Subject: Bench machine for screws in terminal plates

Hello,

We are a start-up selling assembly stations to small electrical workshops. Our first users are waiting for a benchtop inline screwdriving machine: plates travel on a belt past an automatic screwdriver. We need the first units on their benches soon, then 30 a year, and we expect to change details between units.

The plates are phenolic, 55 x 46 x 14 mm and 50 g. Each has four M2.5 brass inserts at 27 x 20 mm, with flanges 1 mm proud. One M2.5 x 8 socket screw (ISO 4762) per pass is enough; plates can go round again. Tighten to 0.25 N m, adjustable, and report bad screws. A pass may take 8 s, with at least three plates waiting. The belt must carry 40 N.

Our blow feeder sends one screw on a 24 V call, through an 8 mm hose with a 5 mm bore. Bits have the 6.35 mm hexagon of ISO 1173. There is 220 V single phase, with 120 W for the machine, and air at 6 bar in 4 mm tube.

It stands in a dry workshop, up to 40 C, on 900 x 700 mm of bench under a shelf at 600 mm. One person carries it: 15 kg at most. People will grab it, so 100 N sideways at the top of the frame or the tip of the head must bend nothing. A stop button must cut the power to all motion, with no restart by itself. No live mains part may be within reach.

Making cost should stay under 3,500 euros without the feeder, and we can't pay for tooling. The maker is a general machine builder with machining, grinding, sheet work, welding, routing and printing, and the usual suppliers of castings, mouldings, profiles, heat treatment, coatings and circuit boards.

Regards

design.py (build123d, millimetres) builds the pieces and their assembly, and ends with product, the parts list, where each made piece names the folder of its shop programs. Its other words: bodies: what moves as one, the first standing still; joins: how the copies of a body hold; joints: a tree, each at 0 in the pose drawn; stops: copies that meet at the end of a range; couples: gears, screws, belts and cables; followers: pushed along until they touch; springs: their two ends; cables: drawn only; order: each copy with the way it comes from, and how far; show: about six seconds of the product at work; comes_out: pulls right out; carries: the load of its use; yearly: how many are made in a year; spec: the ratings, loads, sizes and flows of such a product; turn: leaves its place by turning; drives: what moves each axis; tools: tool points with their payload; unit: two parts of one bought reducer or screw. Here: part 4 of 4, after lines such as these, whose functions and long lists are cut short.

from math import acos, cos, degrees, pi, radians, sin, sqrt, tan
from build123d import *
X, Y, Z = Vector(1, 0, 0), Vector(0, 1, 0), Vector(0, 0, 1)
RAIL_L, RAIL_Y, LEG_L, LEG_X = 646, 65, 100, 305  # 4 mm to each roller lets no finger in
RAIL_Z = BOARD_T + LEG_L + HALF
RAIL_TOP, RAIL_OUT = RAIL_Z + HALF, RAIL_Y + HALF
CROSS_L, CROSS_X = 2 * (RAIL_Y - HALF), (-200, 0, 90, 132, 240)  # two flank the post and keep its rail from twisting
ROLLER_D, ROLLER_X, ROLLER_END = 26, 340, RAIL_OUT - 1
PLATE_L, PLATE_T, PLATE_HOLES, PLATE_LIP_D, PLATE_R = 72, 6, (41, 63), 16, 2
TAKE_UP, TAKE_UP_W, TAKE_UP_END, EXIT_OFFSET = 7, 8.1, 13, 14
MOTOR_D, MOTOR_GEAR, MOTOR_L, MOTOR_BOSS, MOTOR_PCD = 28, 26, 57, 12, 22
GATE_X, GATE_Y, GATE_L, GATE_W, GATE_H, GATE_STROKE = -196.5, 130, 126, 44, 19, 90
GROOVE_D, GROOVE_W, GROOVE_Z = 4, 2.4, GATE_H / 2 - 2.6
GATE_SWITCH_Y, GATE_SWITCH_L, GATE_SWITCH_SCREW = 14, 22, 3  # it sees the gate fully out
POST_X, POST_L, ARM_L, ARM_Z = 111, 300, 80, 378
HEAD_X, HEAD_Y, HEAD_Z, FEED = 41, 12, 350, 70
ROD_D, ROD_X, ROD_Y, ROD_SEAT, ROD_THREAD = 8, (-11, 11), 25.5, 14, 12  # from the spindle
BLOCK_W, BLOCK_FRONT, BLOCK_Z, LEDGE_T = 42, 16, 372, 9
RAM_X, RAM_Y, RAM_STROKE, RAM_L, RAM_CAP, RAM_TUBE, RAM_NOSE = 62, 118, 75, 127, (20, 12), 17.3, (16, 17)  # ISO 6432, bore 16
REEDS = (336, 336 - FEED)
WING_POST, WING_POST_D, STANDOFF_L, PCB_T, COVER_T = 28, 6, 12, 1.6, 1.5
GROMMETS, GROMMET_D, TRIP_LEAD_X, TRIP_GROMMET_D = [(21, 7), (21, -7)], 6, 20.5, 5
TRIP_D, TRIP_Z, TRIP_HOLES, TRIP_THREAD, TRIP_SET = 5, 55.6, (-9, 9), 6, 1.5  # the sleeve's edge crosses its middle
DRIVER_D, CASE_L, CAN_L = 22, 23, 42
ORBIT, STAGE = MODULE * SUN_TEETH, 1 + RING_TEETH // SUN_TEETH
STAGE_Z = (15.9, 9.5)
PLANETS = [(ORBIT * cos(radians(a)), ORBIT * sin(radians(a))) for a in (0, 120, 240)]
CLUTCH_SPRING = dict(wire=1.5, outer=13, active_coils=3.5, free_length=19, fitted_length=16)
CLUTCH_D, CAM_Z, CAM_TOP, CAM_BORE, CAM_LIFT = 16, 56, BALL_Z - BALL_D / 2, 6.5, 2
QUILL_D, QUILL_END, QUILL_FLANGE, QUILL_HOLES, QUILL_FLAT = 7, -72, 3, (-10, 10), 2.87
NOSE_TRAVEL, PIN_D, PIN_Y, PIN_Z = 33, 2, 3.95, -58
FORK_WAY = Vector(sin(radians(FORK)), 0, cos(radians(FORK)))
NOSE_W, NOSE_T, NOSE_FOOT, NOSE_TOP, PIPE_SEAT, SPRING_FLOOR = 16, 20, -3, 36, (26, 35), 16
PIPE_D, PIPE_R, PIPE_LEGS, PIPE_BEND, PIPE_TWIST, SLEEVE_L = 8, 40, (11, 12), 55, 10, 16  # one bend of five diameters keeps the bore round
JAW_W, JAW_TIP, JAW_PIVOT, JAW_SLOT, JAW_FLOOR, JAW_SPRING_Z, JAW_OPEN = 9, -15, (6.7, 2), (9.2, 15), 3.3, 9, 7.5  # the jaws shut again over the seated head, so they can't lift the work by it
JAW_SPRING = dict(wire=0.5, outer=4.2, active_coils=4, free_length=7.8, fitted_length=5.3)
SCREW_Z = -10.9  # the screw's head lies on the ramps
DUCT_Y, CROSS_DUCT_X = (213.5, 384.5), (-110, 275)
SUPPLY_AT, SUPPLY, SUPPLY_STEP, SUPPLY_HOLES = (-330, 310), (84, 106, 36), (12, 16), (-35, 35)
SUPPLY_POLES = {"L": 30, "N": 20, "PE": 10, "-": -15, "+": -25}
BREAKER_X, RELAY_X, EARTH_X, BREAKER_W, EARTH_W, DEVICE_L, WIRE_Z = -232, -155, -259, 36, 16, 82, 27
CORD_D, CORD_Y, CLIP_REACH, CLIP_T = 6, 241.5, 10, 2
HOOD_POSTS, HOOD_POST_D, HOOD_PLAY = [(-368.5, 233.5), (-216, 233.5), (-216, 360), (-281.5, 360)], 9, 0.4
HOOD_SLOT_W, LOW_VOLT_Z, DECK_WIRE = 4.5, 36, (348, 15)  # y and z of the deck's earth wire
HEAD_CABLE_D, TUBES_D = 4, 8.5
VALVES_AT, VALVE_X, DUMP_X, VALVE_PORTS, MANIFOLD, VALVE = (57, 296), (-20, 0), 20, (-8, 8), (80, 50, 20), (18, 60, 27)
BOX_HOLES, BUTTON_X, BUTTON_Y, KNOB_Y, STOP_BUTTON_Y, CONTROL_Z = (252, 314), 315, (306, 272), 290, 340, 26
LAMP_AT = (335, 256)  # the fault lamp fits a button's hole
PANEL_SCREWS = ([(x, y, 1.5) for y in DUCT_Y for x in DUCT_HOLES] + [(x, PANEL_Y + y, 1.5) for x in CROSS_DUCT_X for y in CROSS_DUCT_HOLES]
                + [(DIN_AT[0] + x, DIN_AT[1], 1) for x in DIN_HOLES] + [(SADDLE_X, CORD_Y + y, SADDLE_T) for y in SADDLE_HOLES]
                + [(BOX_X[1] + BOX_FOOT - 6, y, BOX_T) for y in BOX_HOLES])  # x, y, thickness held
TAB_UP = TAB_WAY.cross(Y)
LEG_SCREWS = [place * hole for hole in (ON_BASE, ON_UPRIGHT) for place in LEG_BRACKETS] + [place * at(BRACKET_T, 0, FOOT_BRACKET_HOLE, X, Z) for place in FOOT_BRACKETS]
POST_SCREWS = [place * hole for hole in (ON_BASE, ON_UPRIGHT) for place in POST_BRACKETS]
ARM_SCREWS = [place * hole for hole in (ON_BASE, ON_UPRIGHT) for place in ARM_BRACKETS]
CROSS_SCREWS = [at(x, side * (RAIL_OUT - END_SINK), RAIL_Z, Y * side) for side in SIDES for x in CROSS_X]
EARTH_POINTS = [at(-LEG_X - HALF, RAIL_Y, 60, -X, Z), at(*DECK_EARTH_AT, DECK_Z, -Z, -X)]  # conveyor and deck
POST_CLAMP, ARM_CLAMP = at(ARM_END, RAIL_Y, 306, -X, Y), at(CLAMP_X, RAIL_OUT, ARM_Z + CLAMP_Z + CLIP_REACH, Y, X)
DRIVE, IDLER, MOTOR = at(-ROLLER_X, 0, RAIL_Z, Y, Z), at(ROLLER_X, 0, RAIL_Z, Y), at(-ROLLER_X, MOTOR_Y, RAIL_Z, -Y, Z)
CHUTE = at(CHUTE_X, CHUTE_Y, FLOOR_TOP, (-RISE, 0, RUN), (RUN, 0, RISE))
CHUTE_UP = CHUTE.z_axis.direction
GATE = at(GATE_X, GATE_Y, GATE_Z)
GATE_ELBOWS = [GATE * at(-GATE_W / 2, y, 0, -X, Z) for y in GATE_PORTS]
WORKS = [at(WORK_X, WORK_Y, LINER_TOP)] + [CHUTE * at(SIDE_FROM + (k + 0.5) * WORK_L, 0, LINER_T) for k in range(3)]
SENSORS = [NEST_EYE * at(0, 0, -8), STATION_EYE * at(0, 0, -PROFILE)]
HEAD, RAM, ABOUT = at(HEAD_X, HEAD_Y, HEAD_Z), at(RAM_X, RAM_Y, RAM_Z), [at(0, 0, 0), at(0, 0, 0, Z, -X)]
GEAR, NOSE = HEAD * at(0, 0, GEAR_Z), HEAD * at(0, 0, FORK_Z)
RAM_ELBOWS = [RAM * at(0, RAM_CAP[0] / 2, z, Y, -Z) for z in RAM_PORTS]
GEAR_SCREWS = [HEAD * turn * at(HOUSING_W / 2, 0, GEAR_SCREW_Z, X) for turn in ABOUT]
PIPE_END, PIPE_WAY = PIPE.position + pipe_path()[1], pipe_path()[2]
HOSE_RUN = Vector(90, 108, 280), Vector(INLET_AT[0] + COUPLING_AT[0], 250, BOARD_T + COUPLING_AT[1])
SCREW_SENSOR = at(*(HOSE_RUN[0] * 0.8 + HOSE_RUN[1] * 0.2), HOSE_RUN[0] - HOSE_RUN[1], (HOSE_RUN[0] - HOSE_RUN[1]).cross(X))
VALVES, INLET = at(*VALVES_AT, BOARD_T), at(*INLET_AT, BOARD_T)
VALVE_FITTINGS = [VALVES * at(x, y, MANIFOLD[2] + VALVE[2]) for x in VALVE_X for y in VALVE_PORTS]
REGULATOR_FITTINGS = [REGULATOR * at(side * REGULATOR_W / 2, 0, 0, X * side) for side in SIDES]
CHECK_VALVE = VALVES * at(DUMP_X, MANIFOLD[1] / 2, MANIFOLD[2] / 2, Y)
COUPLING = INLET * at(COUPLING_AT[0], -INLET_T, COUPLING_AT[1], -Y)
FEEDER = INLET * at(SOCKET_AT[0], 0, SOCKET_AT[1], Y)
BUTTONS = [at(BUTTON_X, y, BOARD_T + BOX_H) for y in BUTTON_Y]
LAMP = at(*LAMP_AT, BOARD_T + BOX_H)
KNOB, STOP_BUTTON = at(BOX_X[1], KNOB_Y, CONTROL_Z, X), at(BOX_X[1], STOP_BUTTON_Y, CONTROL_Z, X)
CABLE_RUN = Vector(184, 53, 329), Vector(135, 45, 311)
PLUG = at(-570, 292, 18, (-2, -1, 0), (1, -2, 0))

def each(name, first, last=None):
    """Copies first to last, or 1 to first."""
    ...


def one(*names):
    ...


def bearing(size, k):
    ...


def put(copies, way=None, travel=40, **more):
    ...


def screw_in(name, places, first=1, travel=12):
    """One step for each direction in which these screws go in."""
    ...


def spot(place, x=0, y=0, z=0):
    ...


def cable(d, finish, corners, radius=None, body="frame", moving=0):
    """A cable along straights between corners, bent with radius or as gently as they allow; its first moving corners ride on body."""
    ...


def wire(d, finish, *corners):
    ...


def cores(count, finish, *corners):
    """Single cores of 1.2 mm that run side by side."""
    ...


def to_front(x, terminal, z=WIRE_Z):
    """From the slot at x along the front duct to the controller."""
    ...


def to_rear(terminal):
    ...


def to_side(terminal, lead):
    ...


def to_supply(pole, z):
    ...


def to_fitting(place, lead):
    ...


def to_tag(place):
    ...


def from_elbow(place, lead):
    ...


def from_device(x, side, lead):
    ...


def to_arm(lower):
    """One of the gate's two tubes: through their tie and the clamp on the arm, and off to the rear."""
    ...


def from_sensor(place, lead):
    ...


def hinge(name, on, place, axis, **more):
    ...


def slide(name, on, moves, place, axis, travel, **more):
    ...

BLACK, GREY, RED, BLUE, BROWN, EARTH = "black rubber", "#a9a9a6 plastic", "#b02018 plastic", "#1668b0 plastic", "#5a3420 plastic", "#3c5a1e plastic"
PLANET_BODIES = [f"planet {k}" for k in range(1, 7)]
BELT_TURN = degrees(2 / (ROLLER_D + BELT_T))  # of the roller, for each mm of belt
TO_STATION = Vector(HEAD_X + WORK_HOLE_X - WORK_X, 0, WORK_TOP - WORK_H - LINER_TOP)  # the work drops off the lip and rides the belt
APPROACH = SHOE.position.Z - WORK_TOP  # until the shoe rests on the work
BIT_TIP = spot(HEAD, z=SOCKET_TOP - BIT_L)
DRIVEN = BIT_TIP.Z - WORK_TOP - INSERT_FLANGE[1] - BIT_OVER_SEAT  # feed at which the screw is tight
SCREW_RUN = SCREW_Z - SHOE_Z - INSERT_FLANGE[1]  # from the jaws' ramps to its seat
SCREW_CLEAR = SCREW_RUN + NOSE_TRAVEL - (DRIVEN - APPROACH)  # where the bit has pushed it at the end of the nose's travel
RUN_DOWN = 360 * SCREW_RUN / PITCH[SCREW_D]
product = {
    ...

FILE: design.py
    "joints": [
        hinge("belt", "frame", DRIVE.position, Y),
        hinge("idler", "frame", IDLER.position, Y),
        slide("gate", "frame", "gate", GATE.position, -Y, GATE_STROKE),
        slide("feed", "frame", "head", (HEAD_X, HEAD_Y + ROD_Y, BLOCK_Z), -Z, FEED, after={"screw.slide": SCREW_CLEAR, "nose": NOSE_TRAVEL}),  # the work pushes the nose back during the stroke, not before it
        hinge("spindle", "head", HEAD.position, -Z),
        slide("clutch", "spindle", "clutch", spot(HEAD, z=CAM_Z), -Z, CAM_LIFT),
        hinge("middle carrier", "head", GEAR.position, -Z),
        hinge("rotor", "head", GEAR.position, -Z),
        *[hinge(body, "middle carrier", spot(GEAR, x, y, STAGE_Z[0]), -Z) for body, (x, y) in zip(PLANET_BODIES[:3], PLANETS)],
        *[hinge(body, "spindle", spot(GEAR, x, y, STAGE_Z[1]), -Z) for body, (x, y) in zip(PLANET_BODIES[3:], PLANETS)],
        slide("nose", "head", "nose", NOSE.position, Z, NOSE_TRAVEL, after={"screw.slide": SCREW_CLEAR}),
        hinge("rear jaw", "nose", spot(NOSE, 0, *JAW_PIVOT), X, range=[0, JAW_OPEN]),
        hinge("front jaw", "nose", spot(NOSE * ABOUT[1], 0, *JAW_PIVOT), -X, range=[0, JAW_OPEN]),
        # The screw lies in the jaws until the bit drives it, and stays in the work when the nose rises.
        {"name": "screw", "type": "turn-slide", "on": "nose", "moves": "screw", "at": spot(NOSE, z=SCREW_Z), "axis": -Z, "range": {"slide": [0, SCREW_RUN + APPROACH], "turn": [0, RUN_DOWN]}, "comes_out": True},
        # The work is on no slide: the gate pushes it off the lip, it drops, and friction carries it to the belt's end
        slide("work", "gate", "work", WORKS[0].position, TO_STATION.normalized(), TO_STATION.length + 10, loose=True, after={"gate": GATE_STROKE}),
    ],
    "drives": [  # cylinders at 6 bar; the regulator is set to 2.5 bar, for 39 N at the gate and 43 N down
        {"joint": "belt", "by": one("Belt motor", "Belt motor shaft"), "rated": 0.6, "peak": 1.5, "speed": 600},
        {"joint": "gate", "by": one("Gate cylinder", "Gate rods"), "rated": 66, "peak": 94, "speed": 50},  # faster, the work would skid past its lane
        {"joint": "feed", "by": one("Feed cylinder", "Feed piston"), "rated": 73, "peak": 104, "speed": 150},
        {"joint": "spindle", "by": one("Driver motor", "Driver rotor"), "rated": 0.4, "peak": 0.56, "speed": 6000},  # the bridge limits the peak to 3.5 A
    ],
    "tools": [{"on": "Bit-1", "at": BIT_TIP, "payload_kg": 0.001}],  # one screw
    "stops": [
        {"joint": "feed", "at": FEED, "between": one("Stop screw", "Bush block")},
        {"joint": "clutch", "at": 0, "between": one("Cam sleeve", "Clutch ball")},
        {"joint": "clutch", "at": CAM_LIFT, "between": one("Cam sleeve", "Spindle")},
        {"joint": "nose", "at": 0, "between": one("Barrel pin", "Quill")},
        {"joint": "nose", "at": NOSE_TRAVEL, "between": one("Barrel pin", "Quill")},
    ],
    "couples": [
        {"follows": "idler", "drive": "belt", "between": one("Idler roller", "Drive roller"), "belt": "Belt-1"},
        {"follows": "middle carrier", "drive": "spindle", "ratio": STAGE, "between": one("Middle carrier", "Output carrier"), "unit": True},
        {"follows": "rotor", "drive": "middle carrier", "ratio": STAGE, "between": one("Driver rotor", "Middle carrier"), "unit": True},
        *[{"follows": body, "drive": drive, "ratio": 1 - STAGE, "between": [copy, holder], "unit": True} for body, copy, (drive, holder)
          in zip(PLANET_BODIES, each("Planet", 6), 3 * [("middle carrier", "Middle carrier-1")] + 3 * [("spindle", "Output carrier-1")])],
    ],
    # The screw's head opens the jaws by 4.3 degrees, with about 5 N; shut, they stand 1 mm over the seated head.
    "followers": [{"joint": "rear jaw", "between": ["Jaw-1", "Work screw-1"], "toward": -1}, {"joint": "front jaw", "between": ["Jaw-2", "Work screw-1"], "toward": -1}],
    "springs": [
        {"copy": "Clutch spring-1", "from": ["spindle", spot(HEAD, z=CAM_Z - CLUTCH_SPRING["fitted_length"])], "to": ["clutch", spot(HEAD, z=CAM_Z)]},
        {"copy": "Nose spring-1", "from": ["nose", spot(NOSE, z=SPRING_FLOOR)], "to": ["head", spot(HEAD, z=QUILL_END)]},
        *[{"copy": copy, "from": ["nose", spot(NOSE * turn, 0, JAW_FLOOR, JAW_SPRING_Z)], "to": [body, spot(NOSE * turn, 0, JAW_FLOOR + JAW_SPRING["fitted_length"], JAW_SPRING_Z)]}
          for copy, body, turn in zip(each("Jaw spring", 2), ("rear jaw", "front jaw"), ABOUT)],
    ],
    # 220 V, 0.7 A: plug, cord, saddle, breaker, power supply, all under the hood. Earth: cord, earth terminal, and from there power supply, conveyor and deck.
    # 24 V, 5 A, from the power supply to the controller's J1: sensors and input pull-ups 0.15 A behind fuse F1, and its converter for 5 V, 0.5 A.
    # 24 V switched, 3.9 A at most, as the motors take turns, through the safety relay on J2: the emergency stop opens it, the front push button resets it.
    # The controller reads the switched rail. When it drops, every output but the fault lamp's is cleared, and after a reset nothing moves until the start button is pressed.
    # Belt motor 0.6 A: bridge U3, J3. Driver motor 2.5 A: bridge U4, J4, head cable, head board. The bridges reverse and brake.
    # On the switched rail too: gate valve 0.1 A: Q1, J5. Feed valve 0.1 A: Q2, J6. Dump valve 0.1 A: Q7, J16. The feeder's call: Q3, J15, feeder socket.
    # Fault lamp 0.02 A, behind F1: Q8, J19. It lights at a bad screw, and the gate then waits for the start button.
    # Inputs, each divided and filtered from 24 V: trip switch J4, station sensor J7, exit sensor J8, nest sensor J9, reed switches J10 and J11, start button J12,
    # screw sensor J17, gate switch J18. Speed knob: J13.
    # Air at 6 bar: filter regulator with gauge, check valve, dump valve, two 5/2 valves. At rest the gate's rod side and the feed's cap side are fed: gate in, head up.
    # A stop or a power cut vents both cylinders: the gate stays where it is, and the head sinks on its restrictor under its own 8 N.
    # A separate feeder blows one screw in at the hose coupling; the head waits until the screw sensor has seen it pass.
    # The belt creeps on 9 mm after the work's tail has cleared the station sensor, and the shoe centres the work.
    # The lower reed switch is set to close 0.3 mm before the screw is seated: a trip before that is a crossed screw, no trip within 2 s a stripped or missing one.
    "cables": [
        cable(CORD_D, BLACK, [PLUG.position, spot(PLUG, z=-15), (-520, 322, 3), (-480, 334, 3), (-445, 304, 3), (-422, CORD_Y, 12), (-396, CORD_Y, 12), (-282, CORD_Y, 12)]),
        *[wire(2.2, colour, (-286, CORD_Y + out / 2, 12), (-276, CORD_Y + out / 2, 12), *from_device(x, -1, 14 - out)[::-1])
          for colour, x, out in ((EARTH, EARTH_X - 4, 3), (BROWN, BREAKER_X - 10, 0), (BLUE, BREAKER_X + 10, -3))],
        wire(2.2, BROWN, *from_device(BREAKER_X - 10, 1, 9), (-270, 346, 35), (-270, 251, 35), *to_supply("L", 35)),
        wire(2.2, BLUE, *from_device(BREAKER_X + 10, 1, 13), (-274, 350, 38), (-274, 251, 38), *to_supply("N", 38)),
        wire(2.2, EARTH, *from_device(EARTH_X - 4, 1, 17), (-278, 354, 41), (-278, 251, 41), *to_supply("PE", 41)),
        wire(3, EARTH, from_device(EARTH_X + 4, -1, 0)[0], (EARTH_X + 4, DUCT_Y[0], WIRE_Z), (-345, DUCT_Y[0], 30), (-345, 186, 30), *to_tag(EARTH_POINTS[0])),
        wire(2.2, EARTH, *from_device(EARTH_X + 4, 1, 11), (-240, *DECK_WIRE), (-192, *DECK_WIRE), (-186, 330, 90), *to_tag(EARTH_POINTS[1])),
        *[wire(2.2, colour, *to_supply(pole, LOW_VOLT_Z)[::-1], *to_front(SUPPLY_AT[0] + SUPPLY_POLES[pole], "supply", LOW_VOLT_Z)) for pole, colour in (("+", RED), ("-", BLACK))],
        wire(3.5, RED, from_device(RELAY_X + 10, -1, 0)[0], *to_front(RELAY_X + 10, "stop")),
        *cores(2, RED, spot(STOP_BUTTON, z=-30), (305, STOP_BUTTON_Y, CONTROL_Z), (305, DUCT_Y[1], 22), (-35, DUCT_Y[1], 22), (-35, DUCT_Y[0], 22),
               (RELAY_X - 10, DUCT_Y[0], WIRE_Z), from_device(RELAY_X - 10, -1, 0)[0]),
        *cores(2, BLACK, spot(BUTTONS[1], z=-15), spot(BUTTONS[1], z=-27), (298, 300, 16), (295, 360, 21), (295, DUCT_Y[1], 21), (RELAY_X - 10, DUCT_Y[1], WIRE_Z), from_device(RELAY_X - 10, 1, 0)[0]),
        *cores(2, BLACK, spot(BUTTONS[0], z=-15), spot(BUTTONS[0], z=-27), (BUTTON_X, DUCT_Y[1], 22), *to_rear("start")),
        *cores(2, RED, spot(LAMP, z=-15), spot(LAMP, z=-27), (LAMP_AT[0], 356, 16), (LAMP_AT[0], DUCT_Y[1], 24), *to_rear("fault")),
        *cores(2, BLACK, spot(FEEDER, z=-9), spot(FEEDER, z=-24), (132, 306, 80), *to_side("feeder", 10)),
        *cores(3, RED, spot(KNOB, z=-11), (323, KNOB_Y, CONTROL_Z), (321, 350, 35), (325, 364, 35), (325, DUCT_Y[1], 35), *to_rear("speed")),
        wire(3.5, BLACK, spot(MOTOR, -9, 0, -MOTOR_L), spot(MOTOR, -9, 0, -MOTOR_L - 14), (-335, 170, 32), *to_front(-335, "belt", 32)),
        wire(3.5, BLACK, *from_sensor(SENSORS[1], 16), (44, 135, 138), (70, 126, 116), (45, 150, 66), (45, 180, 34), *to_front(45, "station", 34)),
        wire(3, BLUE, (ROLLER_X - EXIT_OFFSET, RAIL_OUT + PLATE_T + 10, RAIL_Z + 9), (ROLLER_X - EXIT_OFFSET, 102, RAIL_Z + 9), (325, 190, 36), *to_front(325, "exit", 36)),
        cable(3, "#3a2418 plastic", [*from_sensor(SENSORS[0], 16), (-308, 108, 216), (-341, 148, 192), (-369, 215, 164), (-388, 300, 113), (-420, DUCT_Y[1], WIRE_Z), *to_rear("nest")], 12),
        *[wire(2.6, RED, spot(VALVES, x, -VALVE[1] / 2 - 28, 26), (VALVES_AT[0] + x, 234, 35), (VALVES_AT[0] + x - 2, 228, 35), *to_front(VALVES_AT[0] + x - 2, name, 35)) for x, name in zip((*VALVE_X, DUMP_X), ("gate", "feed", "air"))],
        *[cable(2.6, BLACK, [(RAM_X + 12, RAM_Y, z - 9), (RAM_X + 12, RAM_Y, z - 20), (x, RAM_Y + 30, z - 50), (x + 18, 240, 90), (x + 22, 296, 62), *to_side(name, 30)], 12) for z, x, name in zip(REEDS, (72, 76), ("up", "down"))],
        cable(3, BLACK, [spot(SCREW_SENSOR, 14), spot(SCREW_SENSOR, 30), (108, 250, 120), (108, 300, 76), *to_side("screw", 28)], 12),
        *cores(2, BLACK, *[spot(GATE, 0, y, GROOVE_Z) for y in (GATE_SWITCH_Y + GATE_SWITCH_L, GATE_L + 16)], (-195, 352, 36), (-195, DUCT_Y[1], 36), *to_rear("out")),
        cable(HEAD_CABLE_D, BLACK, [spot(HEAD, *GROMMETS[0], 10), spot(HEAD, *GROMMETS[0], 34), *[spot(HEAD, x, 7, z) for x, z in ((22.5, 46), (22.5, 66), (17.8, 78), (17.8, 87), (17.8, 110))],
                         (96, 32, 434), (120, 32, 398), (112, 30, 370), (86, 33, 366), (68, 36, 396),
                         (72, 42, 430), (96, 48, 420), (102, 48, 388), (125, 46, 350), (115, 46, 330), (97, 46, 346), (88, 42, 372), (104, 38, 388),
                         (128, 46, 378), (156, 52, 357), (181, 55, 348), *CABLE_RUN, *[spot(POST_CLAMP, y, 0, HEAD_CABLE_D / 2 + 1) for y in (-25, -8, 8, 25)], (112, 110, 250), (134, 200, 150), (112, 234, 50), *to_side("head", 30)], None, "head", 6),
        cable(3, BLACK, [spot(GEAR, 5, -5, CASE_L + CAN_L), spot(GEAR, 5, -5, 80), spot(GEAR, 27, -7, 80), spot(HEAD, 17, -7, 100), spot(HEAD, 17, -7, 78), spot(HEAD, *GROMMETS[1], 66), spot(HEAD, *GROMMETS[1], 10)], 10, "head"),
        *[cable(1.2, BLACK, [spot(HEAD, x, y, 10), spot(HEAD, x, y, 1), spot(HEAD, WING_POST + 2, y - y / 7, 1), spot(HEAD, WING_POST + 2, y - y / 7, 7)], None, "head") for x, y in GROMMETS],  # cores to the keyed plugs
        *[cable(1, BLACK, [spot(HEAD, TRIP_LEAD_X, y, TRIP_Z - 3), spot(HEAD, TRIP_LEAD_X, y, 10)], None, "head") for y in (-1.1, 0, 1.1)],
        cable(4, BLUE, [*to_fitting(REGULATOR_FITTINGS[0], 22)[::-1], (48, 362, 56), *to_fitting(CHECK_VALVE, 24)], 14),
        cable(4, BLUE, [*from_elbow(GATE_ELBOWS[0], 12), (-214, 140, 206), (-198, 140, 288), *to_arm(-2.1), (24, 134, 318), (31, 200, 208), *to_fitting(VALVE_FITTINGS[1], 18)], 40),
        cable(4, BLUE, [*from_elbow(GATE_ELBOWS[1], 22), (-202, 190, 259), *to_arm(2.1), (29, 130, 312), (37, 200, 200), *to_fitting(VALVE_FITTINGS[0], 14)], 40),
        cable(4, BLUE, [*from_elbow(RAM_ELBOWS[0], 30), (50, 170, 240), *to_fitting(VALVE_FITTINGS[2], 30)], 30),
        cable(4, BLUE, [*from_elbow(RAM_ELBOWS[1], 16), (66, 230, 150), *to_fitting(VALVE_FITTINGS[3], 30)], 24),
        cable(PIPE_D, BLUE, [PIPE_END, PIPE_END + PIPE_WAY * (SLEEVE_L / 2), PIPE_END + PIPE_WAY * 28, HOSE_RUN[0], SCREW_SENSOR.position, HOSE_RUN[1], spot(COUPLING, z=5)], 60, "nose", 2),
    ],
    "order": [
        {"group": "belt motor", "steps": [put("Motor flange-1"), put(one("Belt motor", "Belt motor shaft"), Y), put(each("Motor screw", 4), -Y), put("Torque bush-1", X), put("Torque sleeve-1", Y)]},
        {"group": "drive roller", "steps": [put("Drive roller-1"), put(bearing(6800, 1), -Y), put(bearing(6800, 2), Y)]},
        {"group": "idler", "steps": [put("Idler roller-1"), put(bearing(688, 2), Y), put("Idler shaft-1", -Y, 180), put(bearing(688, 1), -Y), put("Idler shim-1", -Y), put("Idler shim-2", Y)]},
        {"group": "station sensor", "steps": [put("Station plate-1"), put("Sensor nut-3", Y), put(["Part sensor-2", "Sensor boot-2"], Y), put("Sensor nut-4", -Y)]},
        {"group": "conveyor", "steps": [
            put("Rear rail-1"), put(each("Cross member", len(CROSS_X)), -Y), put(each("Bed nut", 6), -Y, 120), put("Front rail-1", -Y), put(each("Slot nut", 16), X, RAIL_L),
            *screw_in("End screw", CROSS_SCREWS, travel=40), put("Bed-1", Z), put(each("Bed screw", 6), Z),
            put(["Drive plate-2", "Idler plate-2"], Y), put(each("Washer", 2) + ["Washer-7"], Y), put(each("Plate screw", 2) + ["Plate screw-7"], Y),
            put("@drive roller", -Y, 180), put("@idler", -Y, 180), put("Belt-1", -Y, 160),
            put(["Drive plate-1", "Idler plate-1"], -Y), put(each("Washer", 3, 6), -Y), put(each("Plate screw", 3, 6), -Y), put(each("Tension screw", 2), X),
            put("@belt motor", Y), put("Large washer-1", Y), put("Flange screw-1", Y), put("Set screw-1", Z),
            put(each("Leg", 4), -Z), put(each("Slot nut", 17, 24) + ["Slot nut-29"], -Z, LEG_L), put(each("Corner bracket", 4) + each("Foot bracket", 4), -Z, LEG_L), *screw_in("Bracket screw", LEG_SCREWS),
            put(one("Post", "Sensor post"), Z), put(each("End screw", 11, 12), -Z), put(each("Slot nut", 25, 28) + ["Slot nut-30"], Z, POST_L),
            put("Corner bracket-5", X), put("Corner bracket-6", -X), *screw_in("Bracket screw", POST_SCREWS, 13),
            put("@station sensor", Y), put("Exit sensor-1", Y), put(each("Bracket screw", 19, 20) + one("Exit sensor screw"), Y)]},
        {"group": "chute", "steps": [
            put("Chute floor-1"), put("Chute liner-1", Z), put(one("Front chute side", "Rear chute side"), CHUTE_UP), put(each("Chute screw", 4), -CHUTE_UP),
            put("Strut-1", -CHUTE_UP), put(each("Strut screw", 2), -CHUTE_UP), put("Cheek-1", Y), put(each("Chute screw", 5, 6), Y)]},
        {"group": "gate", "steps": [put(one("Gate cylinder", "Gate rods")), put("Gate pusher-1", -Y, 130), put(each("Pusher screw", 2), -Y), put(each("Restrictor", 2), -X),
                                    put(each("Gate plug", 2), Z), put("Gate switch-1", Y, GATE_L), put("Gate switch screw-1", Z)]},
        {"group": "deck", "steps": [
            put("Deck-1"), put(each("Pillar", 4), -Z), put(each("Pillar screw", 4), Z), put("@chute", Z), put(each("Chute screw", 7, 10), -Z),
            put(one("End stop", "Pusher guide"), Z), put(each("Deck screw", 4), -Z), put("@gate", Z), put(each("Gate screw", 2), Z), put(each("Gate washer", 2), -Z), put(each("Gate nut", 2), -Z),
            *[put(f"{name}-2", -Z) for name in ("Toothed washer", "Earth tag", "Earth screw")]]},
        {"group": "feed cylinder", "steps": [
            put("Cylinder plate-1"), put(one("Feed cylinder", "Feed piston"), -Z, 130), put("Cylinder nut-1", Z, 130), put(each("Reed switch", 2), X), put(each("Switch band", 2), in_place="tied"),
            put(each("Restrictor", 3, 4), Y), put("Joint nut-1", Z), put("Floating joint-1", Z)]},
        {"group": "arm", "steps": [
            put("Arm-1"), put("Bush block-1", Z), put(each("Ledge screw", 2), Z), put(each("Ball bush", 2), -Z, 60), put(each("Set screw", 2, 3), Y),
            put("@feed cylinder", Y), put(each("Hanger screw", 2), -Z), put("Corner bracket-7", -Z), put("Corner bracket-8", Z), *screw_in("Arm screw", ARM_SCREWS[:2])]},
        {"group": "clutch", "steps": [
            put("Spindle-1"), put("Bit-1", -Z), put("Bit ball-1", -Y), put("Bit ball-2", Y), put("Bit ring-1", Z, 70), put(bearing(6800, 3), Z, 60), put("Spindle spacer-1", Z, 60),
            put("Spindle nut-1", Z, 60), put("Torque ring-1", Z, 60), put("Torque ring screw-1", -X),
            *[put(copy, Z, 60) for copy in one("Spring plate", "Clutch spring", "Cam sleeve", "Ball cage")], put(each("Clutch ball", 2), Z)]},  # greased; the ring is run up to its setting once the hub is in
        {"group": "hub", "steps": [put("Clutch hub-1"), put(bearing(688, 3), Z), put("Hub spacer-1", Z)]},
        {"group": "driver", "steps": [put(one("Gear case", "Output carrier", "Middle carrier", "Driver motor", "Driver rotor") + each("Planet", 6)), put("@hub", -Z), put("Hub screw-1", X)]},
        {"group": "nose", "steps": [
            put("Nose body-1"), put("Barrel-1", Z), put("Feed pipe-1", FORK_WAY), put("Hose sleeve-1", PIPE_WAY), put("Jaw spring-1", Y), put("Jaw-1", Y), put("Jaw pin-1", -X),
            put("Jaw spring-2", -Y), put("Jaw-2", -Y), put("Jaw pin-2", -X), put("Centring shoe-1", -Z), put(each("Shoe screw", 2), -Z),
            put("Work screw-1", Z, 120), put("Nose spring-1", Z, 80)]},  # in use the screw is blown in through the pipe
        {"group": "head", "steps": [
            put("Driver housing-1"), put("@clutch", -Z, 80), put("@driver", Z, 50),
            *screw_in("Head screw", GEAR_SCREWS), put("Trip switch-1", X), put(each("Trip switch screw", 2), X),
            put("Head base-1", -Z, 170), put(each("Housing screw", 4), -Z), put(each("Grommet", 2), Z, 12), put("Small grommet-1", Z, 12), put("Head board-1", -Z), put(each("Wing standoff", 2), -Z), put(each("Wing cover", 2), -Z), put(each("Cover screw", 2), -Z),
            put("Quill-1", -Z, 150), put(each("Head screw", 3, 4), -Z), put("@nose", -Z, 90), put("Barrel pin-1", -X),
            *[put(copy, in_place="tied") for copy in one("Lead tie") + each("Cross tie", 2)]]},
        {"group": "inlet", "steps": [
            put("Inlet bracket-1"), put("Hose coupling-1", -Y), put("Coupling nut-1", Y), put("Feeder socket-1", Y), put("Feeder socket nut-1", -Y),
            put("Filter regulator-1", -Y), put(each("Regulator screw", 2), Y), *screw_in("Fitting", REGULATOR_FITTINGS, 5), put("Gauge-1", -Y)]},
        {"group": "control box", "steps": [
            put("Control box-1"), put("Potentiometer-1", -X, 20), put("Potentiometer nut-1", X), put("Speed knob-1", X), put(one("Emergency stop", "Emergency stop head"), X),
            put("Emergency stop nut-1", path=[X * -30, Z * -40]), put(each("Push button", 2) + one("Fault lamp"), Z), put(each("Panel nut", 3), -Z)]},
        put("Base board-1"),
        put(each("Duct", 2) + each("Cross duct", 2) + one("Cord clamp", "Mounting rail"), Z), put("@control box", Z, 60), put(each("Panel screw", len(PANEL_SCREWS)), Z, 60),
        put(one("Earth terminal", "Safety relay", "Breaker"), -X, 130),
        put(one("Power supply", "Power supply cover"), Z, 60), put(each("Supply screw", 2), -Z), put("Mains hood-1", Z, 90), put(each("Hood screw", len(HOOD_POSTS)), Z, 60),
        put(one("Valve manifold", "Dump valve") + each("Valve coil", 3), Z, 60), put(each("Fitting", 4), Z), put("Check valve-1", Y, 12), put("@inlet", Z, 60), put(each("Air part screw", 4), -Z),
        put(each("Standoff", 4), Z), put(each("Standoff screw", 4), -Z), put("Controller-1", Z), put(each("Controller screw", 4), Z), put("Mains plug-1", Z),
        put("@conveyor", Z), put(each("Foot bolt", 4), -Z), put(each("Nut", 4), Z), *[put(copy, -X) for copy in one("Toothed washer", "Earth tag", "Earth screw")],
        put(each("Duct lid", 2) + each("Cross duct lid", 2), Z),
        put("@deck", Z, 200), put(each("Board bolt", 4), -Z),
        put("Workpiece-1", Z), put(each("Work insert", 4), Z), *[put(copy, path=[CHUTE.x_axis.direction * 20, CHUTE_UP * 40]) for copy in each("Workpiece", 2, 4)], put(each("Work insert", 5, 16), CHUTE_UP),
        put("Nest bracket-1", Z), put("Nest bracket screw-1", Z), put("Sensor nut-1", TAB_UP), put(one("Part sensor", "Sensor boot"), TAB_UP), put("Sensor nut-2", -TAB_UP, 12),
        put("@arm", Z, 200), put("Arm washer-1", X), put("Arm bolt-1", X), *screw_in("Bracket screw", ARM_SCREWS[2:], 17),
        *[put(copy, -X, 15) for copy in ("Cable clamp-1", "Washer-8", "Bracket screw-21")], *[put(copy, Y) for copy in ("Tube clamp-1", "Washer-9", "Arm screw-3")],
        put("@head", -Y, 80), put(each("Guide rod", 2), Z, 130), put(each("Rod screw", 2), -Z),
        put("Yoke-1", Z), put(each("Rod screw", 3, 4) + ["Joint nut-2", "Stop screw-1"], Z), put("Nut-5", Z), put("Tube tie-1", in_place="tied"),
        put(one("Ferrite", "Screw sensor"), X),  # they are slipped over the head cable and the hose
    ],
    "show": [
        {"move": {"gate": GATE_STROKE}, "seconds": 1.8},
        {"move": {"belt": TO_STATION.X * BELT_TURN, "work": TO_STATION.length}, "seconds": 1.8},
        {"move": {"feed": APPROACH}, "seconds": 0.5},
        {"move": {"feed": DRIVEN - SCREW_RUN, "nose": DRIVEN - SCREW_RUN - APPROACH}, "seconds": 0.3},
        {"move": {"feed": DRIVEN, "nose": DRIVEN - APPROACH, "spindle": RUN_DOWN, "screw.slide": SCREW_RUN, "screw.turn": RUN_DOWN}, "seconds": 1.1},
        {"move": {"feed": APPROACH, "nose": 0}, "seconds": 0.3},
        {"move": {"feed": 0, "screw.slide": SCREW_RUN + APPROACH}, "seconds": 0.5},
    ],
    "carries": [{"on": ["Bed-1"], "newtons": 40}],
    "spec": {"grams": 11500, "volts": 220, "watts": 120,
             "loads": [{"on": "Bit-1", "newtons": 104, "way": Z, "at": BIT_TIP}, {"on": "Nose body-1", "newtons": 100, "way": Y, "at": NOSE.position},
                       {"on": "Post-1", "newtons": 100, "way": Y, "at": (POST_X, RAIL_Y, RAIL_TOP + POST_L)}],
             "flows": [{"of": "air", "bar": 6, "in": spot(RAM_ELBOWS[0], 4, 0, 8), "out": spot(RAM, 0, 5.5, 1 - RAM_CAP[1]), "bore": 1}]},
}
